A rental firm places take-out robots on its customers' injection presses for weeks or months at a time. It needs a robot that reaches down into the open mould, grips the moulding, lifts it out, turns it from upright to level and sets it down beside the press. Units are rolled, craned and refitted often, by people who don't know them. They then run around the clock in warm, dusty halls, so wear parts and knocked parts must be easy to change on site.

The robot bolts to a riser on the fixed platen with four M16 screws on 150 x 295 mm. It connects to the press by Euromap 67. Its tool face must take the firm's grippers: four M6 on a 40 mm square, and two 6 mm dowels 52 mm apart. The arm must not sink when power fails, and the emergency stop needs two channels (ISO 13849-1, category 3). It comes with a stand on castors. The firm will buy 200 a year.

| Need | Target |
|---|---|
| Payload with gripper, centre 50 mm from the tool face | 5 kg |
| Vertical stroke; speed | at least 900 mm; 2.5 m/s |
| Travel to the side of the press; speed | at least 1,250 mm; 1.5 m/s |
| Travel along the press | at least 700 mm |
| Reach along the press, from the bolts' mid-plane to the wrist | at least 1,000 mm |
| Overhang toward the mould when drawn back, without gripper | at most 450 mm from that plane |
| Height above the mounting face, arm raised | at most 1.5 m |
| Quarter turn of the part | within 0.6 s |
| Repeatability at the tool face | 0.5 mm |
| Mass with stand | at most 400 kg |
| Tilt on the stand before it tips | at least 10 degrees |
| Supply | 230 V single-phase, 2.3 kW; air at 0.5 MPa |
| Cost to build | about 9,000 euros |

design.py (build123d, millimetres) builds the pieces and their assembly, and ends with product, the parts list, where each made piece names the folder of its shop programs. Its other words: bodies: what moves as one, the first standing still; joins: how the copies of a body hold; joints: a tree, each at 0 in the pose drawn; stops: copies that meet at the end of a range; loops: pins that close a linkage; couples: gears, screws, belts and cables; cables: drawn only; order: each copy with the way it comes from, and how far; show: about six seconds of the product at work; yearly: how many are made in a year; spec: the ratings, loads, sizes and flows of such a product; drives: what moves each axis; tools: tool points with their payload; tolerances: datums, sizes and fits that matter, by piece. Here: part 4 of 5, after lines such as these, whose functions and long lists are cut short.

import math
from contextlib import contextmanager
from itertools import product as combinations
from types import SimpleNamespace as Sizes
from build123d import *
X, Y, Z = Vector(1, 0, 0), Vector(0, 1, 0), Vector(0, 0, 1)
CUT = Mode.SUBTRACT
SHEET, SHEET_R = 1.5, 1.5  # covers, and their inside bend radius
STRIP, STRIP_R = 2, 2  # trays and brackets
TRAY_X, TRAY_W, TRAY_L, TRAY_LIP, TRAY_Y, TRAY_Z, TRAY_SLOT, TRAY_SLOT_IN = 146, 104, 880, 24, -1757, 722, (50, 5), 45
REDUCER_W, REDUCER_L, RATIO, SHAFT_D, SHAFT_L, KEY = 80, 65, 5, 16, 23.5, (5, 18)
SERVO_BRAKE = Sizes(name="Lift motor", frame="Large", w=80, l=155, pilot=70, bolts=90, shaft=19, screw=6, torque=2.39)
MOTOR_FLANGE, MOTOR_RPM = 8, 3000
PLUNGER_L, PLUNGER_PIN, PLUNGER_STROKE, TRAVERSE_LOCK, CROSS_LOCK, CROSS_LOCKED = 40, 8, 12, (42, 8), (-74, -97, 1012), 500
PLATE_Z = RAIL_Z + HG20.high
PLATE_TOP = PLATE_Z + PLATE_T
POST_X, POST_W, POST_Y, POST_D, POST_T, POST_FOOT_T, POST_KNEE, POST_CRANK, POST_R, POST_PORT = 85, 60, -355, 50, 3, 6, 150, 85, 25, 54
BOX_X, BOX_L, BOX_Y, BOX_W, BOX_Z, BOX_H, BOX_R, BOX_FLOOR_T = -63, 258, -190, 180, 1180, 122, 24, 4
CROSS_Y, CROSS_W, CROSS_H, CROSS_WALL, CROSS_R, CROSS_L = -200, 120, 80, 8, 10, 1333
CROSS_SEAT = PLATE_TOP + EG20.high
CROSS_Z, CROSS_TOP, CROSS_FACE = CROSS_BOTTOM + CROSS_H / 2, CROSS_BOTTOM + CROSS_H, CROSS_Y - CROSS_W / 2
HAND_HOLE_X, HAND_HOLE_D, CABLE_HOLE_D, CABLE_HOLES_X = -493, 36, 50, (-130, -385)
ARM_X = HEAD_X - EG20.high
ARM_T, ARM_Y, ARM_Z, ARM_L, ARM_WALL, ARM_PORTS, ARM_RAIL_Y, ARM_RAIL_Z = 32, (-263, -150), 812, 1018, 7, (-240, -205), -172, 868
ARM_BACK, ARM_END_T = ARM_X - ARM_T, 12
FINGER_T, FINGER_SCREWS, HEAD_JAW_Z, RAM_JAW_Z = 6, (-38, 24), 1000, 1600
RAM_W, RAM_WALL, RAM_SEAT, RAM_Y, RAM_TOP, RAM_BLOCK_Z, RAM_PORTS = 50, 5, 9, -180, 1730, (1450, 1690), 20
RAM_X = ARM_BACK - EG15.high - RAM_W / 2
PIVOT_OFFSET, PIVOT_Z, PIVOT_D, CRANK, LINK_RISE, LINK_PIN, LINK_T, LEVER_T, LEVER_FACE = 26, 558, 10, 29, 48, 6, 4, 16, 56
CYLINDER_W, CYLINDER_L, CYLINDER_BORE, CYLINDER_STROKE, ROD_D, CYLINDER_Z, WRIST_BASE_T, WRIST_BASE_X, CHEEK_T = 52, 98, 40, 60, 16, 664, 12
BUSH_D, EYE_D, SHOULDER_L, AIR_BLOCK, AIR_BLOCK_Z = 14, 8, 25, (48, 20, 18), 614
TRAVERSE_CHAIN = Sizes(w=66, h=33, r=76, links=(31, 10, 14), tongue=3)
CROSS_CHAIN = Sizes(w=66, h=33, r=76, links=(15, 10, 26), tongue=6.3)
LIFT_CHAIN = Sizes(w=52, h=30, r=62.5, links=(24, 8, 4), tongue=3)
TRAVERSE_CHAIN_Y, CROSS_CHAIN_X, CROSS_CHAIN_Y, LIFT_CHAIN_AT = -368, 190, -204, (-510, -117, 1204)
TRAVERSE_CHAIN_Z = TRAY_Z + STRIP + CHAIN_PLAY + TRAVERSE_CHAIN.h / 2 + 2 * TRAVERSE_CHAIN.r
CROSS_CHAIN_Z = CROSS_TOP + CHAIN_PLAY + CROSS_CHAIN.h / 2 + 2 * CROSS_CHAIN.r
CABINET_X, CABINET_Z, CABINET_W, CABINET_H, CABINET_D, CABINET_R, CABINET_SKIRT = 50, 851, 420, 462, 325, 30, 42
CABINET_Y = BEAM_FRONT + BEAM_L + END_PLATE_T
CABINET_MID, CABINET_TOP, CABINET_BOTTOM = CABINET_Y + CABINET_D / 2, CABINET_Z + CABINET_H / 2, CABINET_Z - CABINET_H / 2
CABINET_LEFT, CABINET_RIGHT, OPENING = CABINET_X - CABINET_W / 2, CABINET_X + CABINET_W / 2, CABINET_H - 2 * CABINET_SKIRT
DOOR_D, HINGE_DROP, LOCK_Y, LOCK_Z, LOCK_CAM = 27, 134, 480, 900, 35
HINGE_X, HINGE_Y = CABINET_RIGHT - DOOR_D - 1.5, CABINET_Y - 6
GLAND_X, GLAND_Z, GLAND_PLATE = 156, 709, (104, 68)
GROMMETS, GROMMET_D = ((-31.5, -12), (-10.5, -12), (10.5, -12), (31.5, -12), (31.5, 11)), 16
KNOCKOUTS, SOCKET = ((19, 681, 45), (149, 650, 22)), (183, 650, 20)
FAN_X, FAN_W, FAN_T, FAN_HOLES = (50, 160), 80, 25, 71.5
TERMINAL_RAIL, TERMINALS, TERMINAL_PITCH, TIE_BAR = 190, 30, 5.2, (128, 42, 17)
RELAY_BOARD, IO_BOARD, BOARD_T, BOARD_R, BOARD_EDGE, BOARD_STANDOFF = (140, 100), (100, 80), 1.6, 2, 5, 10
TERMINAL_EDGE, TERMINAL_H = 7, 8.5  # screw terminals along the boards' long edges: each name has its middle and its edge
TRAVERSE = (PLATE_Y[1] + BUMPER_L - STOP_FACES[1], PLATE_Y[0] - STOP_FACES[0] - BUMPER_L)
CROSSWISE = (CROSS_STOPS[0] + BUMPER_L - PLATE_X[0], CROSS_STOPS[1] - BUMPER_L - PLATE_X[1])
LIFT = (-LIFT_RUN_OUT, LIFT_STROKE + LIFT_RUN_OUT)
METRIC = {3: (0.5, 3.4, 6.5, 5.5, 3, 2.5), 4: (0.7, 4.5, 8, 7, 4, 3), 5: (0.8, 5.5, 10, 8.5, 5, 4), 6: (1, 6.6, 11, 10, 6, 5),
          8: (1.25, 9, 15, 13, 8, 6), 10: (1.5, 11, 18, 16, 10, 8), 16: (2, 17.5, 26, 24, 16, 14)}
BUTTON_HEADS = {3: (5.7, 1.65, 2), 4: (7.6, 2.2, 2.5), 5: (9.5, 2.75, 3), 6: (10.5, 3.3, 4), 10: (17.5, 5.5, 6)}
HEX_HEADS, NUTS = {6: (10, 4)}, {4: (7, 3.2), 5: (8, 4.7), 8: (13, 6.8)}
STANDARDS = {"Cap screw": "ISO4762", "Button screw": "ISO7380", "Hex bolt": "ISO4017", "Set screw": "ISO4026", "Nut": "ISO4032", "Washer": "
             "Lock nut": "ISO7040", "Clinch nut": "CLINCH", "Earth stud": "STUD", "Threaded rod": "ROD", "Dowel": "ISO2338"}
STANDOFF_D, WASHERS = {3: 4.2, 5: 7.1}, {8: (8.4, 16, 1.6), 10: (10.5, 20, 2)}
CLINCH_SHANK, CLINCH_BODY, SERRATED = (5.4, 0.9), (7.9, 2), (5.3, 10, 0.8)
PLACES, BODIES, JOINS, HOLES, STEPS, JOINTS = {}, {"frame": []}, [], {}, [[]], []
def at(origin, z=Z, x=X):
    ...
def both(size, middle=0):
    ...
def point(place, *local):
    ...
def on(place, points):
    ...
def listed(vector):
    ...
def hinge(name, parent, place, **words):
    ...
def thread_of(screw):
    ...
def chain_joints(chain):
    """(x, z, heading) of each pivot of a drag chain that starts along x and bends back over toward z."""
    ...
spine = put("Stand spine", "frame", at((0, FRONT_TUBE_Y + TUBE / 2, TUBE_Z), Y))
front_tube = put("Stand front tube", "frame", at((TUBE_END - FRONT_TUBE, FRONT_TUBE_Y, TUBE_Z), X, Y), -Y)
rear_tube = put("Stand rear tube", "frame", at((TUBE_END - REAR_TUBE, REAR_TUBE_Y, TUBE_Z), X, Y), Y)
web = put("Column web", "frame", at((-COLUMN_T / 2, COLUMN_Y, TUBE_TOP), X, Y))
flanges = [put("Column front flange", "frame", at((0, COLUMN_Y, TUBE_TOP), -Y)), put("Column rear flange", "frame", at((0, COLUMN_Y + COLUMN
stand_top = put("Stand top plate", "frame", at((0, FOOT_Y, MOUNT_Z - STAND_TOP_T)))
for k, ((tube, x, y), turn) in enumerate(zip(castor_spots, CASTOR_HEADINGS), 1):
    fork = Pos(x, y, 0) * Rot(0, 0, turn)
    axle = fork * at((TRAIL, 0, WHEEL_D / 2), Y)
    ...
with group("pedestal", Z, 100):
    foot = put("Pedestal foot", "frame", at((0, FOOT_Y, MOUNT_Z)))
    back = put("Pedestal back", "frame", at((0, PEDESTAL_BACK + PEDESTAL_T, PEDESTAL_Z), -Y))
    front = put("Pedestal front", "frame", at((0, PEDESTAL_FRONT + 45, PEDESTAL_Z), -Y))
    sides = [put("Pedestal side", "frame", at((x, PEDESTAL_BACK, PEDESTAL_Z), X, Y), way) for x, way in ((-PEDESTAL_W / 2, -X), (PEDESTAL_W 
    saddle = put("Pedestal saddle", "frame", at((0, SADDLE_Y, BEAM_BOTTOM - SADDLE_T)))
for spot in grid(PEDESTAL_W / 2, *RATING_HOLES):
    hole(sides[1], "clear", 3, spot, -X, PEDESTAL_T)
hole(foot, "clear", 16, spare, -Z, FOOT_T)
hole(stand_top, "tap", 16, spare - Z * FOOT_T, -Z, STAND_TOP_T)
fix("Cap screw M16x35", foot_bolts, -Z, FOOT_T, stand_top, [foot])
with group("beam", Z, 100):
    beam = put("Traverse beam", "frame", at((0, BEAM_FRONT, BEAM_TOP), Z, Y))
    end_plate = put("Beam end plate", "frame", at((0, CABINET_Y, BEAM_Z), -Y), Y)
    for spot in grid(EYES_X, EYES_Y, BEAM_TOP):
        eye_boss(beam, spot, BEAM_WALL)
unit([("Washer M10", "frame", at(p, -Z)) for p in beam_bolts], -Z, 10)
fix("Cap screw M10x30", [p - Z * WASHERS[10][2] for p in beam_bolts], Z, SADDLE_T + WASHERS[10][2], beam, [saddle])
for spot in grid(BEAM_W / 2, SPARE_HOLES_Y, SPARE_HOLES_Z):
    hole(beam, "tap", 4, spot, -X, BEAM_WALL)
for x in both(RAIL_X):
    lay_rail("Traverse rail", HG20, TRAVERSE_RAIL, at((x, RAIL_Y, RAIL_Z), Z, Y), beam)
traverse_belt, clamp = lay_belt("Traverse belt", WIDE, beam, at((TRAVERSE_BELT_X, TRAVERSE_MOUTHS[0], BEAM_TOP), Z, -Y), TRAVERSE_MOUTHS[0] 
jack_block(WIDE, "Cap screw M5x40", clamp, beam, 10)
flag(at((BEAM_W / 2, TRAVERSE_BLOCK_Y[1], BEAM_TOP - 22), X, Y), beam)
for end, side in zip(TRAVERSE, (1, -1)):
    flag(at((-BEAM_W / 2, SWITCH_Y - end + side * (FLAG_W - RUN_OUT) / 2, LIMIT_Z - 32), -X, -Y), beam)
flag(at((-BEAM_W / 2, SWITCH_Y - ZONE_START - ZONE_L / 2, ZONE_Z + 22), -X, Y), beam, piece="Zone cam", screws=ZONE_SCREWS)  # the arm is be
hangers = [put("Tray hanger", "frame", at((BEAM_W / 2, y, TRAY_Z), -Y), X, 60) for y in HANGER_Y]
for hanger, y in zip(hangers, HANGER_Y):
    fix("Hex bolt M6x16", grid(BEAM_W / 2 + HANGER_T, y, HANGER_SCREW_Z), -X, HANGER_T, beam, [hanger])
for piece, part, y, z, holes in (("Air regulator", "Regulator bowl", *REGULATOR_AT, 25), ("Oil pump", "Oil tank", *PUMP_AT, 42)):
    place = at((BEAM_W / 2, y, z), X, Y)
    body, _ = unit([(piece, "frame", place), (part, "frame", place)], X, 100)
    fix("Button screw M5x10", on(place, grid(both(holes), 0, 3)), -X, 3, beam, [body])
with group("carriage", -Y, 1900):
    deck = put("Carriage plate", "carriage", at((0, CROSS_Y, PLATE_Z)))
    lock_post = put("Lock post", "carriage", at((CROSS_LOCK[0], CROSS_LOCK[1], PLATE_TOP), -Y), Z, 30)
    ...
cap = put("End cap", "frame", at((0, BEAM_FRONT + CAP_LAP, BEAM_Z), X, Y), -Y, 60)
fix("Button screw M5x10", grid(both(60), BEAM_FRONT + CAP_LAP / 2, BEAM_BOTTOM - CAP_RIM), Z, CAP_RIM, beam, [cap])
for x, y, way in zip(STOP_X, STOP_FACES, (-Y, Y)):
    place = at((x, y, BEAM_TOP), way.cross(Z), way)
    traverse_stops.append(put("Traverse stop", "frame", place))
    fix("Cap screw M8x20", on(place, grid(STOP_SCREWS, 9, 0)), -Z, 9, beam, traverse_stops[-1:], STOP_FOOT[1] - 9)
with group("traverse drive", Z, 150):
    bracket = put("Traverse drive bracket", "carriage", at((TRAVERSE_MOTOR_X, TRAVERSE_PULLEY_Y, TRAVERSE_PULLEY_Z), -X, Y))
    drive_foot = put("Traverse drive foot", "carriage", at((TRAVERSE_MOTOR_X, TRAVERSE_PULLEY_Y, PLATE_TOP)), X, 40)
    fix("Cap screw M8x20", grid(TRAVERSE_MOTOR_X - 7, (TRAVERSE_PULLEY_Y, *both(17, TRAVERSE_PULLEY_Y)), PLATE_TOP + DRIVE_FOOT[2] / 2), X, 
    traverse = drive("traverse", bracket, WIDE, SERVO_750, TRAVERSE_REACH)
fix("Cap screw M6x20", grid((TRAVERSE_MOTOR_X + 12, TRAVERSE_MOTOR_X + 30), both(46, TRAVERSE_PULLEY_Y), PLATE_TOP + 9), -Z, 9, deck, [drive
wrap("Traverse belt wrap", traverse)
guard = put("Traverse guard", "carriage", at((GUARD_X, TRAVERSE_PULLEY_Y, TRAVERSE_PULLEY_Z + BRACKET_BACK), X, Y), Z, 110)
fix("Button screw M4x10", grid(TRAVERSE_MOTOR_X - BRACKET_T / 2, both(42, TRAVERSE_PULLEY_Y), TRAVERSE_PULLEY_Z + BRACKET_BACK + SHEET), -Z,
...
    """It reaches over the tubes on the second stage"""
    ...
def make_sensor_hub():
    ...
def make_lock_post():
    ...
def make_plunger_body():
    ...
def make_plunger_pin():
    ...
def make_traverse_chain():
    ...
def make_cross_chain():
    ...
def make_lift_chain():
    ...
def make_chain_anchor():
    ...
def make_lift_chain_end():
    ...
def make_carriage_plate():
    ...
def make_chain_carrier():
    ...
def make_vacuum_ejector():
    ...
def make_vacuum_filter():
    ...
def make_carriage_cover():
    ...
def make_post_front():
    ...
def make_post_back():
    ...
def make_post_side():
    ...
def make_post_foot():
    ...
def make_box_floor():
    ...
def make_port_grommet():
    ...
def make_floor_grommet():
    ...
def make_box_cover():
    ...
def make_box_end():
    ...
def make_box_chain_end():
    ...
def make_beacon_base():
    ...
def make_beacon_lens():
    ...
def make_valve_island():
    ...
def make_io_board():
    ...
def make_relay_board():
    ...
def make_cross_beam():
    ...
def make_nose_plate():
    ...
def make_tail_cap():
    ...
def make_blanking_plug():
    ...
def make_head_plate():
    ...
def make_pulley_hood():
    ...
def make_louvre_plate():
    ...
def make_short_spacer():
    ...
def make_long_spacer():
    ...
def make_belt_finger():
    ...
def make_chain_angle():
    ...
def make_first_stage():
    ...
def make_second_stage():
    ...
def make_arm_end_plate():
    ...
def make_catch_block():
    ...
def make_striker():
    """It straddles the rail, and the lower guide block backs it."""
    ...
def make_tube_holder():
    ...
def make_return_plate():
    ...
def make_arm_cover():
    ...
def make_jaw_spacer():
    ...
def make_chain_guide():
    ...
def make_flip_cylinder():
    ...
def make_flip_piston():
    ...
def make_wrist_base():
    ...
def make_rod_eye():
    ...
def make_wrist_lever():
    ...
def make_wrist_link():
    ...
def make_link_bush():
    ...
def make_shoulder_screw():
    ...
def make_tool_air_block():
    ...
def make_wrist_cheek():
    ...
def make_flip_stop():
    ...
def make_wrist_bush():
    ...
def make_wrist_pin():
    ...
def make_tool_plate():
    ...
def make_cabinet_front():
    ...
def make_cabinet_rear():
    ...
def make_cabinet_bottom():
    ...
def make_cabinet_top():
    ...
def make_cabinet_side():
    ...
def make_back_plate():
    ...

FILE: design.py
def make_gland_plate():
    with BuildPart() as part:
        with BuildSketch():
            RectangleRounded(*GLAND_PLATE, 4)
            with Locations(*GROMMETS):
                Circle(GROMMET_D / 2, mode=CUT)
        extrude(amount=STRIP)
        screw_holes("Gland plate")
    return part.part


def make_grommet():
    neck = GROMMET_D / 2
    return spun([(6.4, -2), (neck + 0.5, -2), (neck + 1.5, 0), (neck, 0), (neck, STRIP), (neck + 2, STRIP), (neck + 1, STRIP + 3), (6.4, STRIP + 3)])


def make_beam_grommet():
    neck = CABLE_HOLE_D / 2 + 0.3
    return spun([(22, -3), (neck, -3), (neck + 1, 0), (neck, 0), (neck, CROSS_WALL), (22, CROSS_WALL, 2)])


def make_serrated_washer():
    return ring(*SERRATED)


def make_door():
    side, half = CABINET_D / 2 - SHEET / 2, SHEET / 2
    with BuildPart() as part:
        extrude(folded([(-DOOR_D, -side), (-half, -side), (-half, side), (-DOOR_D, side)], SHEET, SHEET_R), OPENING / 2 - 2, both=True)
        rod(19, -SHEET, 0, CUT, (0, LOCK_Y - CABINET_MID, LOCK_Z - CABINET_Z), X)
        screw_holes("Door")
    return part.part


def make_door_lock():
    with BuildPart() as part:
        extrude(outline((-11, 16, 3), (-11, -100, 9), (11, -100, 9), (11, 16, 3)), 9, dir=Z)
        block(-7, 7, -92, 8, 9, 13)
        rod(18, 0.1 - LOCK_CAM, 0)
        rod(8.1, -LOCK_CAM, 4, CUT)
        screw_holes("Door lock", bought=True)
    return part.part


def make_lock_cam():
    with BuildPart() as part:
        with BuildSketch(Plane.XY.offset(-LOCK_CAM)):
            SlotArc(Edge.make_line((0, 0), (CABINET_Y + CABINET_D - LOCK_Y - 7, 0)), 18)
        extrude(amount=-3)
        rod(8, -LOCK_CAM, 3.9)
    return part.part


def make_hinge_leaf():
    with BuildPart() as part:
        block(-22, -5.5, 1, 6, -22, 22)
        for z0, z1 in ((-22, -10.1), (10.1, 22)):
            rod(10, z0, z1)
            block(-6, 0, 1, 5, z0, z1)
        rod(5, -11, 11)
        screw_holes("Hinge leaf", bought=True)
    return part.part


def make_hinge_door_leaf():
    with BuildPart() as part:
        block(5.5, 22, 1, 6, -22, 22)
        rod(10, -10, 10)
        block(0, 6, 1, 5, -10, 10)
        rod(5.1, -11, 11, CUT)
        screw_holes("Hinge door leaf", bought=True)
    return part.part


def make_fan():
    with BuildPart() as part:
        with BuildSketch():
            RectangleRounded(FAN_W, FAN_W, 4)
            Circle(FAN_W / 2 - 2, mode=CUT)
            Circle(16)
            with PolarLocations(27, 7):
                Rectangle(26, 2, rotation=20)
        extrude(amount=FAN_T)
        screw_holes("Fan", bought=True)
    return part.part


def make_fan_guard():
    with BuildPart() as part:
        with BuildSketch():
            RectangleRounded(FAN_W + 4, FAN_W + 4, 5)
            with GridLocations(7, 0, 9, 1):
                Rectangle(4, 60, mode=CUT)
        extrude(amount=6)
        screw_holes("Fan guard", bought=True)
    return part.part


def panel_unit(piece):
    wide, high, deep = GEAR[piece]
    with BuildPart() as part:
        block(*both(wide / 2), *both(high / 2 + 13), 0, 3)
        block(*both(wide / 2), *both(high / 2), 3, deep)
        with Locations((0, 0, deep + 4)), GridLocations(0, high / 3, 1, 3):
            Box(wide / 2, high / 5, 8)  # plug-in terminals
        screw_holes(piece, bought=True)
    return part.part


def make_servo_drive():
    return panel_unit("Servo drive")


def make_controller():
    return panel_unit("Controller")


def make_mains_filter():
    return panel_unit("Mains filter")


def make_brake_resistor():
    return panel_unit("Brake resistor")


def top_hat_rail(piece, length):
    with BuildPart() as part:
        extrude(Plane.YZ * folded([(-17.5, 7), (-13, 7), (-13, 0.5), (13, 0.5), (13, 7), (17.5, 7)], 1, 0.5), length / 2, both=True)
        screw_holes(piece, bought=True)
    return part.part


def make_din_rail():
    return top_hat_rail("DIN rail", DIN_L)


def make_terminal_rail():
    return top_hat_rail("Terminal rail", TERMINAL_RAIL)


def din_module(wide, high, deep):
    with BuildPart() as part:
        block(*both(wide / 2), *both(high / 2), -5, deep * 0.7)
        block(*both(wide / 2), -22.5, 22.5, 0, deep)
        block(*both(wide / 2), -17.5, 17.5, -1, 0, CUT)
        block(*both(wide / 2), -16, 16, -5, 0, CUT)
    return part.part


def make_circuit_breaker():
    return din_module(*MODULES["Circuit breaker"])


def make_contactor():
    return din_module(*MODULES["Contactor"])


def make_power_supply():
    return din_module(*MODULES["Power supply"])


def make_safety_relay():
    return din_module(*MODULES["Safety relay"])


def make_terminal_strip():
    return din_module(TERMINALS * TERMINAL_PITCH, 68, 48)


def make_main_switch():
    with BuildPart() as part:
        extrude(Plane.XY.offset(-SHEET) * outline(*oblong(-24, 24, -24, 24, 3)), 52, dir=-Z)
        rod(6, -SHEET, 0)
        screw_holes("Main switch", bought=True)
    return part.part


def make_main_switch_handle():
    with BuildPart() as part:
        extrude(outline(*oblong(-32, 32, -32, 32, 4)), 4, dir=Z)
        rod(38, 4, 14)
        block(-5, 5, -22, 22, 14, 26)
        rod(6.5, -5, 5, CUT, (0, 12, 20), X)  # for a padlock
        screw_holes("Main switch handle", bought=True)
    return part.part


def make_tie_bar():
    wide, deep, _ = TIE_BAR
    half = STRIP / 2
    with BuildPart() as part:
        extrude(folded([(half, -19), (half, -half), (deep, -half)], STRIP, STRIP_R), wide / 2, both=True)
        with BuildSketch(Plane.XZ):
            with Locations((deep - 12, 0)), GridLocations(0, GROMMETS[1][0] - GROMMETS[0][0], 1, 3):
                SlotOverall(10, 4)
        extrude(amount=STRIP, mode=CUT)
        screw_holes("Tie bar")
    return part.part


def make_pendant_socket():
    with BuildPart() as part:
        block(-15, 15, -15, 15, -5, 0)
        rod(SOCKET[2] - 0.5, -16, 8)
        rod(SOCKET[2] - 5, 3, 8, CUT)
        screw_holes("Pendant socket", bought=True)
    return part.part


def switch_box(piece, length, wide, high):
    with BuildPart() as part:
        extrude(outline(*oblong(*both(length / 2), *both(wide / 2), 4)), high, dir=Z)
        fillet(part.edges().group_by(Axis.Z)[-1], 3)
        screw_holes(piece, bought=True)
    return part.part


def make_stop_box():
    return switch_box("Stop box", 194, 46, 78)


def make_stop_button():
    with BuildPart() as part:
        rod(22, 23, 38, through=(30, 0, 42), way=Y)
        rod(40, 38, 50, through=(30, 0, 42), way=Y)
    return part.part


def make_reset_box():
    return switch_box("Reset box", 44, 50, 28)


def make_press_plug():
    return switch_box("Press plug", 82, 56, 70)  # Euromap 67: 50 poles in a hood of size 32 A; behind the stop box


def make_cord_gland():
    with BuildPart() as part:
        rod(16, -8, 0)
        with BuildSketch():
            RegularPolygon(9.5, 6, major_radius=False)
        extrude(amount=3.5)
        revolve(turned((0, 3.5), (7.6, 3.5), (7.6, 5.5), (10.65, 5.5), (10.65, 19), (10.05, 20.1), (7.6, 25), (0, 25)), Axis.Z)
        rod(10, -8, 25, CUT)
    return part.part


def make_gland_nut():
    return nut(16, 22, 5)


# ================================================================ Standard fasteners


def nut(d, flats, high, collar=0):
    with BuildPart() as part:
        with BuildSketch():
            RegularPolygon(flats / 2, 6, major_radius=False)
            Circle(d / 2, mode=CUT)
        extrude(amount=high)
        if collar:
            revolve(turned(*oblong(d / 2, flats * 0.47, high, high + collar)), Axis.Z)
    return part.part


def make_fastener(piece):
    kind, (d, *length) = piece.rpartition(" ")[0], thread_of(piece)
    if kind == "Nut":
        return nut(d, *NUTS[d])
    if kind == "Lock nut":
        return nut(d, *NUTS[d], collar=1.5)
    if kind == "Clinch nut":
        (shank, deep), (body, high) = CLINCH_SHANK, CLINCH_BODY
        return spun([(d / 2, -deep), (shank / 2, -deep), (shank / 2, 0), (body / 2, 0), (body / 2, high), (d / 2, high)])
    if kind in ("Earth stud", "Dowel"):
        return spun([(0, 0), (d / 2, 0), (d / 2, *length), (0, *length)])
    if kind == "Threaded rod":
        return spun([(0, -length[0]), (d / 2, -length[0]), (d / 2, 0), (0, 0)])
    if kind == "Washer":
        return ring(*WASHERS[d])
    if kind == "Standoff":
        return ring(d, STANDOFF_D[d], *length)
    with BuildPart() as part:
        rod(d, -length[0], 0)
        if kind == "Hex bolt":
            with BuildSketch():
                RegularPolygon(HEX_HEADS[d][0] / 2, 6, major_radius=False)
            extrude(amount=HEX_HEADS[d][1])
            return part.part
        across, high, socket = {"Cap screw": METRIC[d][3:], "Button screw": BUTTON_HEADS.get(d), "Set screw": (d, 0, d / 2)}[kind]
        if kind == "Cap screw":
            rod(across, 0, high)
        if kind == "Button screw":
            revolve(turned((0, 0), (across / 2, 0), (across / 2, high * 0.25), (across * 0.4, high * 0.7), (across * 0.24, high), (0, high)), Axis.Z)
        with BuildSketch(Plane.XY.offset(high)):
            RegularPolygon(socket / 2, 6, major_radius=False)
        extrude(amount=-0.5 * d * (0.8 if kind == "Button screw" else 1), mode=CUT)
    return part.part

def copies(piece, shape):
    return [place * shape for place in PLACES[piece]]


if __name__ == "__main__":
    assembly = Compound(children=[
        *copies("Stand spine", make_stand_spine()),  # Stand spine
        *copies("Stand front tube", make_stand_front_tube()),  # Stand front tube
        *copies("Stand rear tube", make_stand_rear_tube()),  # Stand rear tube
        *copies("Column web", make_column_web()),  # Column web
        *copies("Column front flange", make_column_front_flange()),  # Column front flange
        *copies("Column rear flange", make_column_rear_flange()),  # Column rear flange
        *copies("Stand top plate", make_stand_top_plate()),  # Stand top plate
        *copies("Castor plate", make_castor_plate()),  # Castor plate
        *copies("Castor fork", make_castor_fork()),  # Castor fork
        *copies("Castor wheel", make_castor_wheel()),  # Castor wheel
        *copies("Castor brake fork", make_castor_brake_fork()),  # Castor brake fork
        *copies("Pedestal foot", make_pedestal_foot()),  # Pedestal foot
        *copies("Pedestal back", make_pedestal_back()),  # Pedestal back
        *copies("Pedestal front", make_pedestal_front()),  # Pedestal front
        *copies("Pedestal side", make_pedestal_side()),  # Pedestal side
        *copies("Pedestal saddle", make_pedestal_saddle()),  # Pedestal saddle
        *copies("Traverse beam", make_traverse_beam()),  # Traverse beam
        *copies("Beam end plate", make_beam_end_plate()),  # Beam end plate
        *copies("Eye boss", make_eye_boss()),  # Eye boss
        *copies("Traverse rail", make_traverse_rail()),  # Traverse rail
        *copies("Wide clamp", make_wide_clamp()),  # Wide clamp
        *copies("Wide tension clamp", make_wide_tension_clamp()),  # Wide tension clamp
        *copies("Traverse belt", make_traverse_belt()),  # Traverse belt
        *copies("Wide clamp plate", make_wide_clamp_plate()),  # Wide clamp plate
        *copies("Wide tension plate", make_wide_tension_plate()),  # Wide tension plate
        *copies("Wide jack block", make_wide_jack_block()),  # Wide jack block
        *copies("Short spacer", make_short_spacer()),  # Short spacer
        *copies("Sensor flag", make_sensor_flag()),  # Sensor flag
        *copies("Zone cam", make_zone_cam()),  # Zone cam
        *copies("Tray hanger", make_tray_hanger()),  # Tray hanger
        *copies("Air regulator", make_air_regulator()),  # Air regulator
        *copies("Regulator bowl", make_regulator_bowl()),  # Regulator bowl
        *copies("Oil pump", make_oil_pump()),  # Oil pump
        *copies("Oil tank", make_oil_tank()),  # Oil tank
        *copies("Carriage plate", make_carriage_plate()),  # Carriage plate
        *copies("Lock post", make_lock_post()),  # Lock post
        *copies("Guide block", make_guide_block()),  # Guide block
        *copies("Grease elbow", make_grease_elbow()),  # Grease elbow
        *copies("Long guide block", make_long_guide_block()),  # Long guide block
        *copies("Carriage buffer", make_carriage_buffer()),  # Carriage buffer
        *copies("Proximity switch", make_proximity_switch()),  # Proximity switch
        *copies("Sensor hub", make_sensor_hub()),  # Sensor hub
        *copies("End cap", make_end_cap()),  # End cap
        *copies("Traverse stop", make_traverse_stop()),  # Traverse stop
        *copies("Traverse drive bracket", make_traverse_drive_bracket()),  # Traverse drive bracket
        *copies("Traverse drive foot", make_traverse_drive_foot()),  # Traverse drive foot
        *copies("Large reducer", make_large_reducer()),  # Large reducer
        *copies("Reducer output", make_reducer_output()),  # Reducer output
        *copies("Large reducer input", make_large_reducer_input()),  # Large reducer input
        *copies("Traverse motor", make_traverse_motor()),  # Traverse motor
        *copies("Traverse motor shaft", make_traverse_motor_shaft()),  # Traverse motor shaft
        *copies("Key", make_key()),  # Key
        *copies("Wide pulley", make_wide_pulley()),  # Wide pulley
        *copies("Pulley washer", make_pulley_washer()),  # Pulley washer
        *copies("Wide axle", make_wide_axle()),  # Wide axle
        *copies("Wide roller", make_wide_roller()),  # Wide roller
        *copies("Wide bearing outer ring", make_wide_bearing_outer_ring()),  # Wide bearing outer ring
        *copies("Wide bearing inner ring", make_wide_bearing_inner_ring()),  # Wide bearing inner ring
        *copies("Traverse belt wrap", make_traverse_belt_wrap()),  # Traverse belt wrap
        *copies("Traverse guard", make_traverse_guard()),  # Traverse guard
        *copies("Switch plate", make_switch_plate()),  # Switch plate
        *copies("Plunger body", make_plunger_body()),  # Plunger body
        *copies("Plunger pin", make_plunger_pin()),  # Plunger pin
        *copies("Chain carrier", make_chain_carrier()),  # Chain carrier
        *copies("Vacuum filter", make_vacuum_filter()),  # Vacuum filter
        *copies("Vacuum ejector", make_vacuum_ejector()),  # Vacuum ejector
        *copies("Chain tray", make_chain_tray()),  # Chain tray
        *copies("Traverse chain", make_traverse_chain()),  # Traverse chain
        *copies("Chain anchor", make_chain_anchor()),  # Chain anchor
        *copies("Cross beam", make_cross_beam()),  # Cross beam
        *copies("Nose plate", make_nose_plate()),  # Nose plate
        *copies("Tail cap", make_tail_cap()),  # Tail cap
        *copies("Cross rail", make_cross_rail()),  # Cross rail
        *copies("Narrow clamp", make_narrow_clamp()),  # Narrow clamp
        *copies("Narrow tension clamp", make_narrow_tension_clamp()),  # Narrow tension clamp
        *copies("Cross belt", make_cross_belt()),  # Cross belt
        *copies("Narrow clamp plate", make_narrow_clamp_plate()),  # Narrow clamp plate
        *copies("Narrow tension plate", make_narrow_tension_plate()),  # Narrow tension plate
        *copies("Narrow jack block", make_narrow_jack_block()),  # Narrow jack block
        *copies("Blanking plug", make_blanking_plug()),  # Blanking plug
        *copies("Beam grommet", make_beam_grommet()),  # Beam grommet
        *copies("Cross stop", make_cross_stop()),  # Cross stop
        *copies("Cross drive leg", make_cross_drive_leg()),  # Cross drive leg
        *copies("Cross drive bracket", make_cross_drive_bracket()),  # Cross drive bracket
        *copies("Small reducer", make_small_reducer()),  # Small reducer
        *copies("Small reducer input", make_small_reducer_input()),  # Small reducer input
        *copies("Cross motor", make_cross_motor()),  # Cross motor
        *copies("Cross motor shaft", make_cross_motor_shaft()),  # Cross motor shaft
        *copies("Narrow pulley", make_narrow_pulley()),  # Narrow pulley
        *copies("Narrow axle", make_narrow_axle()),  # Narrow axle
        *copies("Narrow roller", make_narrow_roller()),  # Narrow roller
        *copies("Narrow bearing outer ring", make_narrow_bearing_outer_ring()),  # Narrow bearing outer ring
        *copies("Narrow bearing inner ring", make_narrow_bearing_inner_ring()),  # Narrow bearing inner ring
        *copies("Cross belt wrap", make_cross_belt_wrap()),  # Cross belt wrap
        *copies("Nip guard", make_nip_guard()),  # Nip guard
        *copies("Sensor arm", make_sensor_arm()),  # Sensor arm
        *copies("Head plate", make_head_plate()),  # Head plate
        *copies("Grease nipple", make_grease_nipple()),  # Grease nipple
        *copies("First stage", make_first_stage()),  # First stage
        *copies("Arm rail", make_arm_rail()),  # Arm rail
        *copies("Ram rail", make_ram_rail()),  # Ram rail
        *copies("Small guide block", make_small_guide_block()),  # Small guide block
        *copies("Catch block", make_catch_block()),  # Catch block
        *copies("Buffer", make_buffer()),  # Buffer
        *copies("Wedge stop", make_wedge_stop()),  # Wedge stop
        *copies("Buffer stem", make_buffer_stem()),  # Buffer stem
        *copies("Return plate", make_return_plate()),  # Return plate
        *copies("Doubling belt", make_doubling_belt()),  # Doubling belt
        *copies("Arm end plate", make_arm_end_plate()),  # Arm end plate
        *copies("Lift drive bracket", make_lift_drive_bracket()),  # Lift drive bracket
        *copies("Lift motor", make_lift_motor()),  # Lift motor
        *copies("Lift motor shaft", make_lift_motor_shaft()),  # Lift motor shaft
        *copies("Lift belt", make_lift_belt()),  # Lift belt
        *copies("Lift belt wrap", make_lift_belt_wrap()),  # Lift belt wrap
        *copies("Arm-up bracket", make_arm_up_bracket()),  # Arm-up bracket
        *copies("Second stage", make_second_stage()),  # Second stage
        *copies("Striker", make_striker()),  # Striker
        *copies("Flip cylinder", make_flip_cylinder()),  # Flip cylinder
        *copies("Flip piston", make_flip_piston()),  # Flip piston
        *copies("Wrist base", make_wrist_base()),  # Wrist base
        *copies("Rod eye", make_rod_eye()),  # Rod eye
        *copies("Link bush", make_link_bush()),  # Link bush
        *copies("Wrist lever", make_wrist_lever()),  # Wrist lever
        *copies("Wrist link", make_wrist_link()),  # Wrist link
        *copies("Shoulder screw", make_shoulder_screw()),  # Shoulder screw
        *copies("Flip stop", make_flip_stop()),  # Flip stop
        *copies("Wrist cheek", make_wrist_cheek()),  # Wrist cheek
        *copies("Wrist bush", make_wrist_bush()),  # Wrist bush
        *copies("Tool air block", make_tool_air_block()),  # Tool air block
        *copies("Wrist pin", make_wrist_pin()),  # Wrist pin
        *copies("Tool plate", make_tool_plate()),  # Tool plate
        *copies("Arm-up flag", make_arm_up_flag()),  # Arm-up flag
        *copies("Tube holder", make_tube_holder()),  # Tube holder
        *copies("Jaw spacer", make_jaw_spacer()),  # Jaw spacer
        *copies("Belt finger", make_belt_finger()),  # Belt finger
        *copies("Head jaw", make_head_jaw()),  # Head jaw
        *copies("Chain guide", make_chain_guide()),  # Chain guide
        *copies("Lift chain end", make_lift_chain_end()),  # Lift chain end
        *copies("Chain angle", make_chain_angle()),  # Chain angle
        *copies("Lift chain", make_lift_chain()),  # Lift chain
        *copies("Pulley hood", make_pulley_hood()),  # Pulley hood
        *copies("Long spacer", make_long_spacer()),  # Long spacer
        *copies("Louvre plate", make_louvre_plate()),  # Louvre plate
        *copies("Arm cover", make_arm_cover()),  # Arm cover
        *copies("Post foot", make_post_foot()),  # Post foot
        *copies("Post front", make_post_front()),  # Post front
        *copies("Post back", make_post_back()),  # Post back
        *copies("Post side", make_post_side()),  # Post side
        *copies("Box floor", make_box_floor()),  # Box floor
        *copies("Port grommet", make_port_grommet()),  # Port grommet
        *copies("Floor grommet", make_floor_grommet()),  # Floor grommet
        *copies("Serrated washer", make_serrated_washer()),  # Serrated washer
        *copies("Carriage cover", make_carriage_cover()),  # Carriage cover
        *copies("IO board", make_io_board()),  # IO board
        *copies("Valve island", make_valve_island()),  # Valve island
        *copies("Cross chain", make_cross_chain()),  # Cross chain
        *copies("Box cover", make_box_cover()),  # Box cover
        *copies("Box end", make_box_end()),  # Box end
        *copies("Box chain end", make_box_chain_end()),  # Box chain end
        *copies("Beacon base", make_beacon_base()),  # Beacon base
        *copies("Beacon lens", make_beacon_lens()),  # Beacon lens
        *copies("Cabinet front", make_cabinet_front()),  # Cabinet front
        *copies("Cabinet bottom", make_cabinet_bottom()),  # Cabinet bottom
        *copies("Cabinet side", make_cabinet_side()),  # Cabinet side
        *copies("Cabinet rear", make_cabinet_rear()),  # Cabinet rear
        *copies("Cabinet top", make_cabinet_top()),  # Cabinet top
        *copies("Fan guard", make_fan_guard()),  # Fan guard
        *copies("Fan", make_fan()),  # Fan
        *copies("Cord gland", make_cord_gland()),  # Cord gland
        *copies("Gland nut", make_gland_nut()),  # Gland nut
        *copies("Back plate", make_back_plate()),  # Back plate
        *copies("Servo drive", make_servo_drive()),  # Servo drive
        *copies("Controller", make_controller()),  # Controller
        *copies("Mains filter", make_mains_filter()),  # Mains filter
        *copies("DIN rail", make_din_rail()),  # DIN rail
        *copies("Circuit breaker", make_circuit_breaker()),  # Circuit breaker
        *copies("Contactor", make_contactor()),  # Contactor
        *copies("Power supply", make_power_supply()),  # Power supply
        *copies("Safety relay", make_safety_relay()),  # Safety relay
        *copies("Main switch", make_main_switch()),  # Main switch
        *copies("Main switch handle", make_main_switch_handle()),  # Main switch handle
        *copies("Brake resistor", make_brake_resistor()),  # Brake resistor
        *copies("Terminal rail", make_terminal_rail()),  # Terminal rail
        *copies("Terminal strip", make_terminal_strip()),  # Terminal strip
        *copies("Relay board", make_relay_board()),  # Relay board
        *copies("Gland plate", make_gland_plate()),  # Gland plate
        *copies("Grommet", make_grommet()),  # Grommet
        *copies("Pendant socket", make_pendant_socket()),  # Pendant socket
        *copies("Tie bar", make_tie_bar()),  # Tie bar
        *copies("Stop box", make_stop_box()),  # Stop box
        *copies("Stop button", make_stop_button()),  # Stop button
        *copies("Reset box", make_reset_box()),  # Reset box
        *copies("Press plug", make_press_plug()),  # Press plug
        *copies("Door", make_door()),  # Door
        *copies("Door lock", make_door_lock()),  # Door lock
        *copies("Lock cam", make_lock_cam()),  # Lock cam

        *copies("Hinge leaf", make_hinge_leaf()),  # Hinge leaf
        *copies("Hinge door leaf", make_hinge_door_leaf()),  # Hinge door leaf
        *copies("Button screw M10x50", make_fastener("Button screw M10x50")),  # Button screw M10x50
        *copies("Button screw M3x6", make_fastener("Button screw M3x6")),  # Button screw M3x6
        *copies("Button screw M3x8", make_fastener("Button screw M3x8")),  # Button screw M3x8
        *copies("Button screw M4x10", make_fastener("Button screw M4x10")),  # Button screw M4x10
        *copies("Button screw M4x12", make_fastener("Button screw M4x12")),  # Button screw M4x12
        *copies("Button screw M4x20", make_fastener("Button screw M4x20")),  # Button screw M4x20
        *copies("Button screw M4x25", make_fastener("Button screw M4x25")),  # Button screw M4x25
        *copies("Button screw M4x40", make_fastener("Button screw M4x40")),  # Button screw M4x40
        *copies("Button screw M4x6", make_fastener("Button screw M4x6")),  # Button screw M4x6
        *copies("Button screw M4x8", make_fastener("Button screw M4x8")),  # Button screw M4x8
        *copies("Button screw M5x10", make_fastener("Button screw M5x10")),  # Button screw M5x10
        *copies("Button screw M5x12", make_fastener("Button screw M5x12")),  # Button screw M5x12
        *copies("Button screw M5x16", make_fastener("Button screw M5x16")),  # Button screw M5x16
        *copies("Button screw M5x8", make_fastener("Button screw M5x8")),  # Button screw M5x8
        *copies("Button screw M6x16", make_fastener("Button screw M6x16")),  # Button screw M6x16
        *copies("Button screw M6x20", make_fastener("Button screw M6x20")),  # Button screw M6x20
        *copies("Cap screw M10x30", make_fastener("Cap screw M10x30")),  # Cap screw M10x30
        *copies("Cap screw M16x35", make_fastener("Cap screw M16x35")),  # Cap screw M16x35
        *copies("Cap screw M3x25", make_fastener("Cap screw M3x25")),  # Cap screw M3x25
        *copies("Cap screw M4x12", make_fastener("Cap screw M4x12")),  # Cap screw M4x12
        *copies("Cap screw M4x14", make_fastener("Cap screw M4x14")),  # Cap screw M4x14
        *copies("Cap screw M4x16", make_fastener("Cap screw M4x16")),  # Cap screw M4x16
        *copies("Cap screw M4x20", make_fastener("Cap screw M4x20")),  # Cap screw M4x20
        *copies("Cap screw M4x25", make_fastener("Cap screw M4x25")),  # Cap screw M4x25
        *copies("Cap screw M4x40", make_fastener("Cap screw M4x40")),  # Cap screw M4x40
        *copies("Cap screw M4x8", make_fastener("Cap screw M4x8")),  # Cap screw M4x8
        *copies("Cap screw M5x120", make_fastener("Cap screw M5x120")),  # Cap screw M5x120
        *copies("Cap screw M5x16", make_fastener("Cap screw M5x16")),  # Cap screw M5x16
        *copies("Cap screw M5x20", make_fastener("Cap screw M5x20")),  # Cap screw M5x20
        *copies("Cap screw M5x25", make_fastener("Cap screw M5x25")),  # Cap screw M5x25
        *copies("Cap screw M5x35", make_fastener("Cap screw M5x35")),  # Cap screw M5x35
        *copies("Cap screw M5x40", make_fastener("Cap screw M5x40")),  # Cap screw M5x40
        *copies("Cap screw M5x45", make_fastener("Cap screw M5x45")),  # Cap screw M5x45
        *copies("Cap screw M5x50", make_fastener("Cap screw M5x50")),  # Cap screw M5x50
        *copies("Cap screw M6x100", make_fastener("Cap screw M6x100")),  # Cap screw M6x100
        *copies("Cap screw M6x16", make_fastener("Cap screw M6x16")),  # Cap screw M6x16
        *copies("Cap screw M6x20", make_fastener("Cap screw M6x20")),  # Cap screw M6x20
        *copies("Cap screw M6x30", make_fastener("Cap screw M6x30")),  # Cap screw M6x30
        *copies("Cap screw M8x16", make_fastener("Cap screw M8x16")),  # Cap screw M8x16
        *copies("Cap screw M8x20", make_fastener("Cap screw M8x20")),  # Cap screw M8x20
        *copies("Cap screw M8x40", make_fastener("Cap screw M8x40")),  # Cap screw M8x40
        *copies("Clinch nut M4", make_fastener("Clinch nut M4")),  # Clinch nut M4
        *copies("Dowel 5x16", make_fastener("Dowel 5x16")),  # Dowel 5x16
        *copies("Dowel 8x20", make_fastener("Dowel 8x20")),  # Dowel 8x20
        *copies("Earth stud M5x12", make_fastener("Earth stud M5x12")),  # Earth stud M5x12
        *copies("Hex bolt M6x16", make_fastener("Hex bolt M6x16")),  # Hex bolt M6x16
        *copies("Lock nut M5", make_fastener("Lock nut M5")),  # Lock nut M5
        *copies("Nut M4", make_fastener("Nut M4")),  # Nut M4
        *copies("Nut M5", make_fastener("Nut M5")),  # Nut M5
        *copies("Nut M8", make_fastener("Nut M8")),  # Nut M8
        *copies("Set screw M4x5", make_fastener("Set screw M4x5")),  # Set screw M4x5
        *copies("Set screw M8x25", make_fastener("Set screw M8x25")),  # Set screw M8x25
        *copies("Set screw M8x35", make_fastener("Set screw M8x35")),  # Set screw M8x35
        *copies("Standoff M3x10", make_fastener("Standoff M3x10")),  # Standoff M3x10
        *copies("Standoff M5x12", make_fastener("Standoff M5x12")),  # Standoff M5x12
        *copies("Threaded rod M5x16", make_fastener("Threaded rod M5x16")),  # Threaded rod M5x16
        *copies("Washer M10", make_fastener("Washer M10")),  # Washer M10
        *copies("Washer M8", make_fastener("Washer M8")),  # Washer M8
    ])


# ================================================================ The product

S235, DC01, ALUMINIUM, PROFILE = "mild steel S235", "steel DC01", "aluminium 6061-T6", "aluminium 6063-T6"
WHITE, BLACK, ANODISED, BLACK_ANODISED = "#e4e7ee paint", "#262626 paint", "aluminium", "#232323 anodised"
MADE = [
    (S235, BLACK, "Stand spine, Stand front tube, Stand rear tube, Column web, Column front flange, Column rear flange, Stand top plate"),
    (S235, WHITE, "Pedestal foot, Pedestal back, Pedestal front, Pedestal side, Pedestal saddle, Traverse beam, Beam end plate, Eye boss, Cross beam, Nose plate, Tail cap, Post foot, "
                  "Box floor, Cabinet front"),
    (DC01, WHITE, "Chain tray, Chain carrier, Carriage cover, Post front, Post back, Post side, Box cover, Box end, Box chain end, Pulley hood, Louvre plate, Arm cover, "
                  "Traverse guard, Nip guard, Chain guide, Chain angle, Cabinet rear, Cabinet bottom, Cabinet top, Cabinet side, Gland plate, Door"),
    (S235, "zinc steel", "Tray hanger, Sensor flag, Sensor arm, Belt finger, Buffer stem, Back plate, Pulley washer, Wide clamp plate, Wide tension plate, Narrow clamp plate, Narrow tension plate, "
                         "Jaw spacer, Zone cam, Switch plate, Arm-up bracket, Arm-up flag, Tie bar"),
    (S235, "blackened steel", "Wrist link"),
    ("steel C45", "blackened steel", "Traverse stop"),
    (ALUMINIUM, BLACK_ANODISED, "Carriage plate, Cross stop, Wedge stop, Wide jack block, Narrow jack block, Wide clamp, Wide tension clamp, Wrist base, Wrist cheek, Wrist lever, Rod eye, Flip stop, Lock post"),
    (ALUMINIUM, ANODISED, "Traverse drive bracket, Traverse drive foot, Cross drive bracket, Cross drive leg, Lift drive bracket, Head plate, Arm end plate, Narrow clamp, Narrow tension clamp, "
                          "Head jaw, Catch block, Striker, Return plate, Tool plate, Wide roller, Narrow roller, Short spacer, Long spacer"),
    (PROFILE, ANODISED, "First stage, Second stage"),
    ("aluminium 7075-T6", ANODISED, "Wide pulley, Narrow pulley"),
    ("alloy steel 42CrMo4", "blackened steel", "Wrist pin, Wide axle, Narrow axle"),
    ("phosphor bronze", "bronze", "Wrist bush"),
    ("ABS", "#e4e7ee plastic", "End cap"),
    ("FR4", "green", "IO board, Relay board"),
]
STEEL, DARK, RUBBER = ("steel", "steel"), ("PA6", "#1d1d1d plastic"), ("rubber", "#1b1b1b rubber")
LIGHT_METAL, GREY_CASE, MOTOR_CASE = ("aluminium", "aluminium"), ("ABS", "#c9ccd0 plastic"), ("aluminium", "#1c1c1e paint")
BOUGHT = {  # name as sold: its parts, each with (material, finish) and grams
    "swivel castor 125 mm, nylon wheel, 200 kg": {"Castor plate": (STEEL, 350), "Castor fork": (("steel", "zinc steel"), 600), "Castor brake fork": (("steel", "zinc steel"), 800), "Castor wheel": (("PA6", "#d9d0bd plastic"), 420)},
    "linear guide HG20, long blocks": {"Traverse rail": (STEEL, 4330), "Long guide block": (STEEL, 390)},
    "linear guide EG20": {"Cross rail": (STEEL, 2580), "Arm rail": (STEEL, 1870), "Guide block": (STEEL, 240)},
    "linear guide EG15": {"Ram rail": (STEEL, 1125), "Small guide block": (STEEL, 150)},
    "timing belt HTD 5M-30, high-flex steel cords, open": {"Traverse belt": (RUBBER, 240), "Traverse belt wrap": (RUBBER, 20)},
    "timing belt HTD 5M-20, high-flex steel cords, open": {"Cross belt": (RUBBER, 100), "Cross belt wrap": (RUBBER, 10), "Lift belt": (RUBBER, 85), "Lift belt wrap": (RUBBER, 10)},
    "timing belt HTD 2050-5M-20, high-flex steel cords, endless": {"Doubling belt": (RUBBER, 165)},
    "AC servo motor 230 V, 80 flange, 750 W, 2.39 N m, 17-bit absolute encoder": {"Traverse motor": (MOTOR_CASE, 2200), "Traverse motor shaft": (STEEL, 550)},
    "AC servo motor 230 V, 80 flange, 750 W, 2.39 N m, 17-bit absolute encoder, 24 V spring brake 4 N m": {"Lift motor": (MOTOR_CASE, 2900), "Lift motor shaft": (STEEL, 550)},
    "AC servo motor 230 V, 60 flange, 400 W, 1.27 N m, 17-bit absolute encoder": {"Cross motor": (MOTOR_CASE, 1050), "Cross motor shaft": (STEEL, 300)},
    "planetary reducer 5:1, pilot 50, bolt circle 70, shaft 16, with motor adapter": {"Large reducer": (("aluminium", "#8d8a86 paint"), 1500), "Small reducer": (("aluminium", "#8d8a86 paint"), 1500), "Reducer output": (STEEL, 270), "Large reducer input": (STEEL, 80), "Small reducer input": (STEEL, 100)},
    "parallel key DIN 6885 A 5x5x18": {"Key": (STEEL, 3)},
    "drag chain 33 x 66 outside, R76, with end brackets": {"Traverse chain": (DARK, 900), "Cross chain": (DARK, 850), "Chain anchor": (DARK, 20)},
    "drag chain 30 x 52 outside, R62.5, with end brackets": {"Lift chain": (DARK, 480), "Lift chain end": (DARK, 12)},
    "polyurethane buffer 20 x 25, M5 stud": {"Buffer": (("TPU", "#1d1d1d plastic"), 12)},
    "polyurethane buffer 30 x 30, M8 stud, 60 J": {"Carriage buffer": (("TPU", "#1d1d1d plastic"), 36)},
    "index plunger M16, pin 8, with rest position": {"Plunger body": (("steel", "blackened steel"), 55), "Plunger pin": (("steel", "blackened steel"), 45)},
    "sensor hub, four M8 ports, 24 V": {"Sensor hub": (DARK, 45)},
    "tube holder, five ways for 6 mm": {"Tube holder": (DARK, 5)},
    "rubber edge grommet, oval 52 x 28": {"Port grommet": (RUBBER, 2)},
    "rubber edge grommet 44 x 46": {"Floor grommet": (RUBBER, 2)},
    "angled grease nipple M4": {"Grease nipple": (("steel", "zinc steel"), 4)},
    "plain bearing 6 x 8 x 15, PTFE-lined": {"Link bush": (STEEL, 2.5)},
    "shoulder screw 6 x 25, M5": {"Shoulder screw": (("steel", "blackened steel"), 9)},
    "connector block, two ways push-in for 6 mm tube, with M8 signal socket": {"Tool air block": (LIGHT_METAL, 45)},
    "serrated lock washer DIN 6798 A 5.3": {"Serrated washer": (("steel", "zinc steel"), 0.3)},
    "rubber cable sleeve 50 x 44, barbed, flush": {"Beam grommet": (RUBBER, 6)},
    "metering tee M4 for 4 mm oil tube": {"Grease elbow": (("brass", "brass"), 10)},
    "inductive proximity switch SN04-N 24 V": {"Proximity switch": (("ABS", "#d8c9a8 plastic"), 25)},
    "filter regulator G1/4 with gauge, lockable shut-off valve and pressure switch 24 V, 0.8 MPa": {"Air regulator": (("aluminium", "#a9a59b paint"), 560), "Regulator bowl": (("PC", "#cfcabd plastic"), 50)},
    "hand oil pump 0.18 l": {"Oil pump": (LIGHT_METAL, 330), "Oil tank": (("PC", "#b8801a plastic"), 150)},
    "stacking vacuum ejector with silencer, 60 l/min": {"Vacuum ejector": (("aluminium", "#c7b9ae paint"), 70)},
    "stacking vacuum filter with switch 24 V": {"Vacuum filter": (("aluminium", "#c7b9ae paint"), 70)},
    "valve island, one 5/3 and four 5/2 solenoid valves 24 V 2.5 W": {"Valve island": (LIGHT_METAL, 700)},
    "compact pneumatic cylinder 40 x 60 with air cushions, magnetic switches and flow controls": {"Flip cylinder": (("aluminium", "#2f3a38 paint"), 420), "Flip piston": (STEEL, 185)},
    "LED beacon 24 V 3 W with buzzer": {"Beacon base": (GREY_CASE, 80), "Beacon lens": (("PC", "#c8201c plastic"), 35)},
    "rubber blanking plug 36": {"Blanking plug": (RUBBER, 14)},
    "cable grommet 16 x 13": {"Grommet": (RUBBER, 1)},
    "servo drive 230 V 750 W, 5 A rated, 15 A peak, with dynamic brake": {"Servo drive": (("ABS", "#2a2c30 plastic"), 1100)},
    "robot motion controller 24 V 20 W, three axes": {"Controller": (GREY_CASE, 900)},
    "mains filter 250 V 16 A": {"Mains filter": (("steel", "zinc steel"), 400)},
    "braking resistor 50 ohm 150 W with thermostat": {"Brake resistor": (LIGHT_METAL, 330)},
    "top-hat rail 35 x 7.5": {"DIN rail": (("steel", "zinc steel"), 85), "Terminal rail": (("steel", "zinc steel"), 65)},
    "safety relay 24 V 3 W, two channels each for stop and gate, monitored reset, instant and 0.5 s delayed contacts, with DIN rail clip": {"Safety relay": (("ABS", "#e0b818 plastic"), 350)},
    "terminal strip, 30 double-deck terminals with DIN rail clip": {"Terminal strip": (("PA6", "#9a9c9e plastic"), 420)},
    "main switch 2-pole 20 A 400 V, lockable": {"Main switch": (GREY_CASE, 110), "Main switch handle": (("ABS", "#c8201c plastic"), 40)},
    "circuit breaker 2-pole C16 with DIN rail clip": {"Circuit breaker": (GREY_CASE, 220)},
    "contactor 18 A, coil 24 V 3 W, with mirror contact and DIN rail clip": {"Contactor": (GREY_CASE, 380)},
    "power supply 230 V to 24 V 5 A with DIN rail clip": {"Power supply": (LIGHT_METAL, 500)},
    "fan 80 x 25, 24 V 2 W": {"Fan": (DARK, 80)},
    "fan guard 80 with filter": {"Fan guard": (DARK, 25)},
    "circular panel socket, 19 pins, for the pendant": {"Pendant socket": (DARK, 15)},
    "emergency stop box, two NC contacts 24 V": {"Stop box": (("ABS", "#e6e4e4 plastic"), 300), "Stop button": (("ABS", "#c8201c plastic"), 20)},
    "reset push-button box 24 V": {"Reset box": (("ABS", "#e6e4e4 plastic"), 60)},
    "Euromap 67 plug, parked on the roof for transport": {"Press plug": (("aluminium", "#9a9c9e paint"), 380)},
    "cabinet hinge 44 x 44": {"Hinge leaf": (("zinc", "#1d1d1d paint"), 35), "Hinge door leaf": (("zinc", "#1d1d1d paint"), 30)},
    "swing-handle cabinet lock": {"Door lock": (("zinc", "#1d1d1d paint"), 170), "Lock cam": (("steel", "zinc steel"), 35)},
}
STUDS = {"Buffer": (5, 0, -6), "Carriage buffer": (8, 0, -10), "Plunger body": (16, 0, -PLUNGER_L), "Grease nipple": (4, 0, -5),
         "Shoulder screw": (5, -SHOULDER_L, -SHOULDER_L - 9.5), "Grease elbow": (4, 0, -5), "Flip piston": (8, -2, -12)}


def threads(piece):
    found = [{"male": False, "d": d, "pitch": METRIC[d][0], "from": list(mouth), "to": listed(Vector(mouth) + Vector(way) * (depth + 1))}
             for (kind, d, mouth, way), depth in HOLES.get(piece, {}).items() if kind in ("tap", "blind")]
    if piece in STUDS:
        d, start, end = STUDS[piece]
        found.append({"male": True, "d": d, "pitch": METRIC[d][0], "from": [0, 0, start], "to": [0, 0, end]})
    return {"threads": found} if found else {}


PIECES = {piece: {"folder": piece.lower().replace(" ", "_").replace("-", "_"), "material": material, "finish": finish} for material, finish, names in MADE for piece in names.split(", ")}
PIECES |= {piece: {"bought": sold, "material": look[0], "finish": look[1], "grams": grams, **threads(piece)} for sold, parts in BOUGHT.items() for piece, (look, grams) in parts.items()}
PIECES |= {piece: {"bought": f"{STANDARDS[kind]} {piece.rpartition(' ')[2]}", **({"finish": "blackened steel"} if kind == "Cap screw" else {})} for piece in PLACES if (kind := piece.rpartition(" ")[0]) in STANDARDS}
PIECES |= {f"{size} bearing {side} ring": {"bought": f"BEARING {number}"} for size, number in (("Wide", 6003), ("Narrow", 6001)) for side in ("inner", "outer")}
PIECES |= {"Cord gland": {"bought": "GLAND M16"},
           "Gland nut": {"bought": "lock nut M16 x 1.5 for a cable gland", "material": "PA6", "finish": "black plastic", "threads": [{"male": False, "d": 16, "pitch": 1.5, "from": [0, 0, 0], "to": [0, 0, 5]}]}}


def slide(name, parent, moves, origin, way, stroke):
    return {"name": name, "type": "slide", "on": parent, "moves": moves, "at": listed(origin), "axis": listed(way), "range": list(stroke)}

JOINTS[:0] = [slide("traverse", "frame", "carriage", (0, CROSS_Y, PLATE_Z), -Y, TRAVERSE),
              slide("crosswise", "carriage", "cross", (0, CROSS_Y, CROSS_SEAT), -X, CROSSWISE),
              slide("lift", "cross", "stage", (ARM_X, ARM_RAIL_Y, CROSS_Z), -Z, LIFT),
              slide("telescope", "stage", "ram", (ARM_BACK, RAM_Y, RAM_JAW_Z), -Z, LIFT),
              slide("piston", "ram", "piston", (RAM_X, RAM_Y, CYLINDER_Z), -Z, (0, 2 * CRANK))]
hinge("flip", "ram", pivot, range=[0, 90])
hinge("link", "flip", crank_pin)
hinge("door", "frame", at((HINGE_X, HINGE_Y, CABINET_Z), -Z), range=[0, 160], after={"latch": 90})  # until it nears the tray
hinge("latch", "door", lock * Rot(180, 0, 0), range=[0, 90], holds_by=[cam, handle])

AXES = {"traverse": ("traverse", traverse, traverse_belt, 1), "crosswise": ("cross", crosswise, cross_belt, 1), "lift": ("lift", lift, lift_belt, -1)}
COUPLES, DRIVES = [], []
for joint, (axis, parts, run, sense) in AXES.items():
    per_turn = parts.belt.pitch * parts.belt.teeth
    COUPLES += [{"follows": f"{axis} idler {k}", "drive": joint, "between": [roller, run], "friction": True} for k, roller in enumerate(parts.rollers, 1)]
    COUPLES += [{"follows": f"{axis} pulley", "drive": joint, "ratio": sense * 360 / per_turn, "between": [parts.pulley, run], "belt": parts.wrap},
                {"follows": f"{axis} rotor", "drive": f"{axis} pulley", "ratio": RATIO, "between": parts.gear, "unit": True}]
    newtons = round(0.95 * parts.servo.torque * RATIO * 2000 * math.pi / per_turn)
    DRIVES.append({"joint": joint, "by": parts.motor, "rated": newtons, "peak": 3 * newtons, "speed": MOTOR_RPM / 60 / RATIO * per_turn, "brake": parts.servo is SERVO_BRAKE})
FLIP_PULL = 0.5 * math.pi * (CYLINDER_BORE**2 - ROD_D**2) / 4  # at 0.5 MPa, on the stroke that lifts the tool; the peak is at 0.6
FLIP_TORQUE = round(FLIP_PULL * CRANK * (1 - (CRANK - PIVOT_OFFSET) / LINK_RISE) / 1000, 1)  # where it is least, with the tool hanging; upright it is 16.3
# Upright, that holds 5 kg at 50 mm from the tool face up to 18 m/s2; the controller lifts the wrist at 12 at most
DRIVES.append({"joint": "flip", "by": [cylinder, piston], "rated": FLIP_TORQUE, "peak": round(FLIP_TORQUE * 1.2, 1), "speed": 200})
COUPLES += [{"follows": "return idler 1", "drive": "lift", "between": [return_rollers[0], head_jaw], "belt": doubling_belt},
            {"follows": "return idler 2", "drive": "return idler 1", "between": return_rollers[::-1], "belt": doubling_belt},
            {"follows": "telescope", "drive": "return idler 2", "between": [ram_jaw, return_rollers[1]], "belt": doubling_belt}]

# Supply rails
#   230 V, 10 A: mains cord (wired into the press's outlet), lockable main switch, breaker C16, filter, two contactors of 18 A in series, the three servo drives (15 A peak each).
#   Earth: the cord's to the back plate's stud, and on to the studs of cabinet, door, box floor with its post, and box cover; each motor's, and with it its axis, by its power cable.
#   24 V, 5 A: power supply behind the breaker, through the relay board's fuse to controller, safety relay, fans and IO board.
#   24 V safe, 1.5 A: the same through the safety relay's delayed contacts, to both contactors' coils, the lift's brake, the valves and the relays that let the mould close.
#   Air, 0.5 MPa: lockable shut-off valve, filter regulator, 10 mm tube through the traverse chain, valve island. The flip's valve is 5/3 and blocks the cylinder
#   when the safe rail drops; those of vacuum and grip keep the part.
# Stop circuit: two channels, category 3
#   Each channel runs through the stop button, the pendant's and the press's emergency stop in series, and the first also through the braking resistor's thermostat.
#   The press's gate has two channels of its own, which only the pendant's enabling switch bridges. The pendant is an accessory that plugs into the socket.
#   The safety relay's instant contacts make the drives brake, the lift's at 12 m/s2 at the wrist and the others at full torque, and stop the press; 0.5 s later it drops the safe rail. A drive without power shorts
#   its motor, which brakes the axis. The relay starts again only at the reset button, and only if both contactors' mirror contacts are shut.
#   Terminal strip: 1-8 the two stop chains, 9-12 gate, 13-16 stop to the press, 17-19 reset and mirror loop, 20-25 the press's mould open, mould shut,
#   ejector back, ejector forward, automatic and their reference, 26 air pressure, 27 arm clear, 28 limits, 29 safe rail, 30 return.
# Loads and signals
#   Traverse, cross and lift motor: its own servo drive, 4 x 0.75 mm2 power cable; its encoder: the same drive, shielded cable beside it.
#   Lift brake, 24 V 0.5 A: relay K2 of the relay board, two more cores of the lift's power cable. Braking resistor: the lift's drive; all three share their DC link.
#   Fans: relay board. Press (Euromap 67): the cable coiled on the roof, to the terminal strip and the relay board.
#   Mould area free: K1 and K3 in series, both force-guided and read back. The arm-up switch or the zone switch holds K1 by a core of the bus cable, with no program between.
#   Four limit switches: one core of the bus cable, to the three drives' overtravel inputs. The carriage's four rear switches share the sensor hub and its cable.
#   Traverse and crosswise home, arm-up, two cylinder switches, vacuum switch and the gripper's two: optocouplers of the IO board. Valves and beacon: its transistors.
#   IO board: 24 V, safe rail and RS-485 by the bus cable. Air pressure switch: its own lead to the terminal strip.
POWER_D, ENCODER_D, BUS_D, AIR_D, TUBE_D, LEAD_D, MAINS_D, PRESS_D = 6.5, 5.5, 8, 10, 6, 4, 10, 11
SHEATH, GREEN, YELLOW, CLEAR, GREY = "#181818 rubber", "#3f9b2f plastic", "#dba51c plastic", "#e6e6e0 plastic", "#77797c plastic"
RED, EARTH = "#b3261c plastic", "#8fae2a plastic"
CABLES = []


def via(body, *points, r=0):
    """Corners of a cable's way, on one body; r is their radius, if not the cable's usual one."""
    return [(body, Vector(p), r) for p in points]


def beside(way, offset):
    """The same way for a cable that starts offset from its middle."""
    offset, lane = Vector(offset), [(way[0][0], way[0][1] + Vector(offset), 0)]
    for (_, before, _), (body, here, r), (_, after, _) in zip(way, way[1:], way[2:]):
        coming = (here - before).normalized()
        mitre = (coming + (after - here).normalized()).normalized()
        lane.append((body, here + offset - coming * (offset.dot(mitre) / coming.dot(mitre)), r))
        offset -= mitre * (2 * offset.dot(mitre))
    return lane + [(way[-1][0], way[-1][1] + offset, 0)]


def cable(d, finish, corners):
    """A cable that runs straight from corner to corner, and rounds each."""
    legs = [b[1] - a[1] for a, b in zip(corners, corners[1:])]
    ways = [leg.normalized() for leg in legs]
    tangents = [0, *((r or 4 * d) * math.tan(math.radians(a.get_angle(b)) / 2) for (_, _, r), a, b in zip(corners[1:], ways, ways[1:])), 0]
    room = [1, *(min(1, leg.length / max(a + b, 1)) for leg, a, b in zip(legs, tangents, tangents[1:])), 1]
    through = []
    for k, (body, here, _) in enumerate(corners):
        cut = tangents[k] * min(room[k:k + 2])
        for way, step in ((ways[max(k - 1, 0)], -cut), (ways[min(k, len(ways) - 1)], cut)):
            if not through or (here + way * step - Vector(*through[-1][1])).length > 1:
                through.append([body, listed(here + way * step), listed(way)])
    CABLES.append({"d": d, "finish": finish, "through": through})


def chain_way(chain, place, body):
    joints, wide = chain_joints(chain), 2 * chain.r
    bend = joints[chain.links[0]][0] + chain.r
    return via(body, place.position) + via(body, *on(place, [(bend, 0, 0), (bend, 0, wide)]), r=wide) + via(body, point(place, joints[-1][0], 0, wide))


def plug(parts, power):
    motor = parts.servo
    return point(parts.flange, motor.w / 2 + 14, 0, 43 - motor.l) if power else point(parts.flange, motor.w / 2 + 10, 0, 11.5 - motor.l)


def terminal(name, row):
    piece, place = gear[name]
    if piece in MODULES:
        return point(place, 0, row * MODULES[piece][1] * 0.4, MODULES[piece][2] * 0.7)
    return point(place, 0, row * GEAR[piece][1] / 3, GEAR[piece][2] + 8)


def pole(number, row):
    return point(terminal_strip, (number - (TERMINALS + 1) / 2) * TERMINAL_PITCH, row * 28, 48 * 0.7)


def board_terminal(place, size, x, row):
    return point(place, x, row * (size[1] / 2 - TERMINAL_EDGE), BOARD_T + TERMINAL_H)


def jumper(d, finish, start, end, x):
    cable(d, finish, via("frame", start, (x, start.Y, start.Z), (x, end.Y, end.Z), end))


def to_rear(start, end, x, y=455):
    """From the gear plate to what hangs on the rear wall."""
    return via("frame", start, (x, start.Y, start.Z), (x, y, end.Z), (end.X, y, end.Z), end)


def across_rear(d, finish, start, end, y):
    cable(d, finish, via("frame", start, (start.X, y, start.Z), (end.X, y, end.Z), end))


# ---- The ways that several cables share
CHAIN_X, POST_MID, PORT_Z, BOX_WAY_Z = TRAY_X + TRAY_W / 2, POST_Y + POST_D / 2, post_z + POST_PORT, BOX_Z + 80
upper_run = chain_way(TRAVERSE_CHAIN, traverse_chain, "carriage")[::-1]
tray_way = via("frame", (CHAIN_X, 20, upper_run[0][1].Z), (CHAIN_X, upper_run[0][1].Y + 170, upper_run[0][1].Z)) + upper_run
lower_run = chain_way(CROSS_CHAIN, cross_chain, "carriage")
beam_way = lower_run + via("cross", (CABLE_HOLES_X[0], CROSS_CHAIN_Y, lower_run[-1][1].Z), (CABLE_HOLES_X[0], CROSS_CHAIN_Y, CROSS_Z),
                           (CABLE_HOLES_X[1], CROSS_CHAIN_Y, CROSS_Z), (CABLE_HOLES_X[1], CROSS_CHAIN_Y, CROSS_TOP + 2))
arm_way = chain_way(LIFT_CHAIN, lift_chain, "cross")


def tray_lane(across, up):
    return beside(tray_way, (across, 0, -up))


def to_port(across, column, row):
    """From the traverse chain up to the post's port."""
    y = POST_MID + 6 * column
    return via("carriage", (CHAIN_X + across, y, TRAVERSE_CHAIN_Z - 6 * column), (CHAIN_X + across, y, PLATE_TOP + 16), (POST_X + POST_W + 18 + 5 * row, y, PORT_Z + 9 * row))


def up_post(column, row):
    x, y = POST_X + 24 + 8 * row, POST_MID + 6 * column
    top = y + POST_CRANK + 5
    return via("carriage", (x, y, PORT_Z + 9 * row), (x, y, post_z + POST_KNEE - 6), (x, top, BOX_Z)), x, top


def over(height, *spots):
    """Across the top box, from above one spot to above the next."""
    return via("carriage", *[(x, y, height) for x, y in spots])


def to_beam(across, up, back):
    lane = beside(beam_way, (0, across, up))
    return via("carriage", (CROSS_CHAIN_X - back, CROSS_CHAIN_Y + across, CROSS_CHAIN_Z + up)) + lane


def from_grommet(k, start, shift=0):
    x, z = GLAND_X + GROMMETS[k][0] + shift, GLAND_Z + GROMMETS[k][1]
    return via("frame", start, start + X * 35, (x, start.Y, z), (x, CABINET_Y - 45, z))
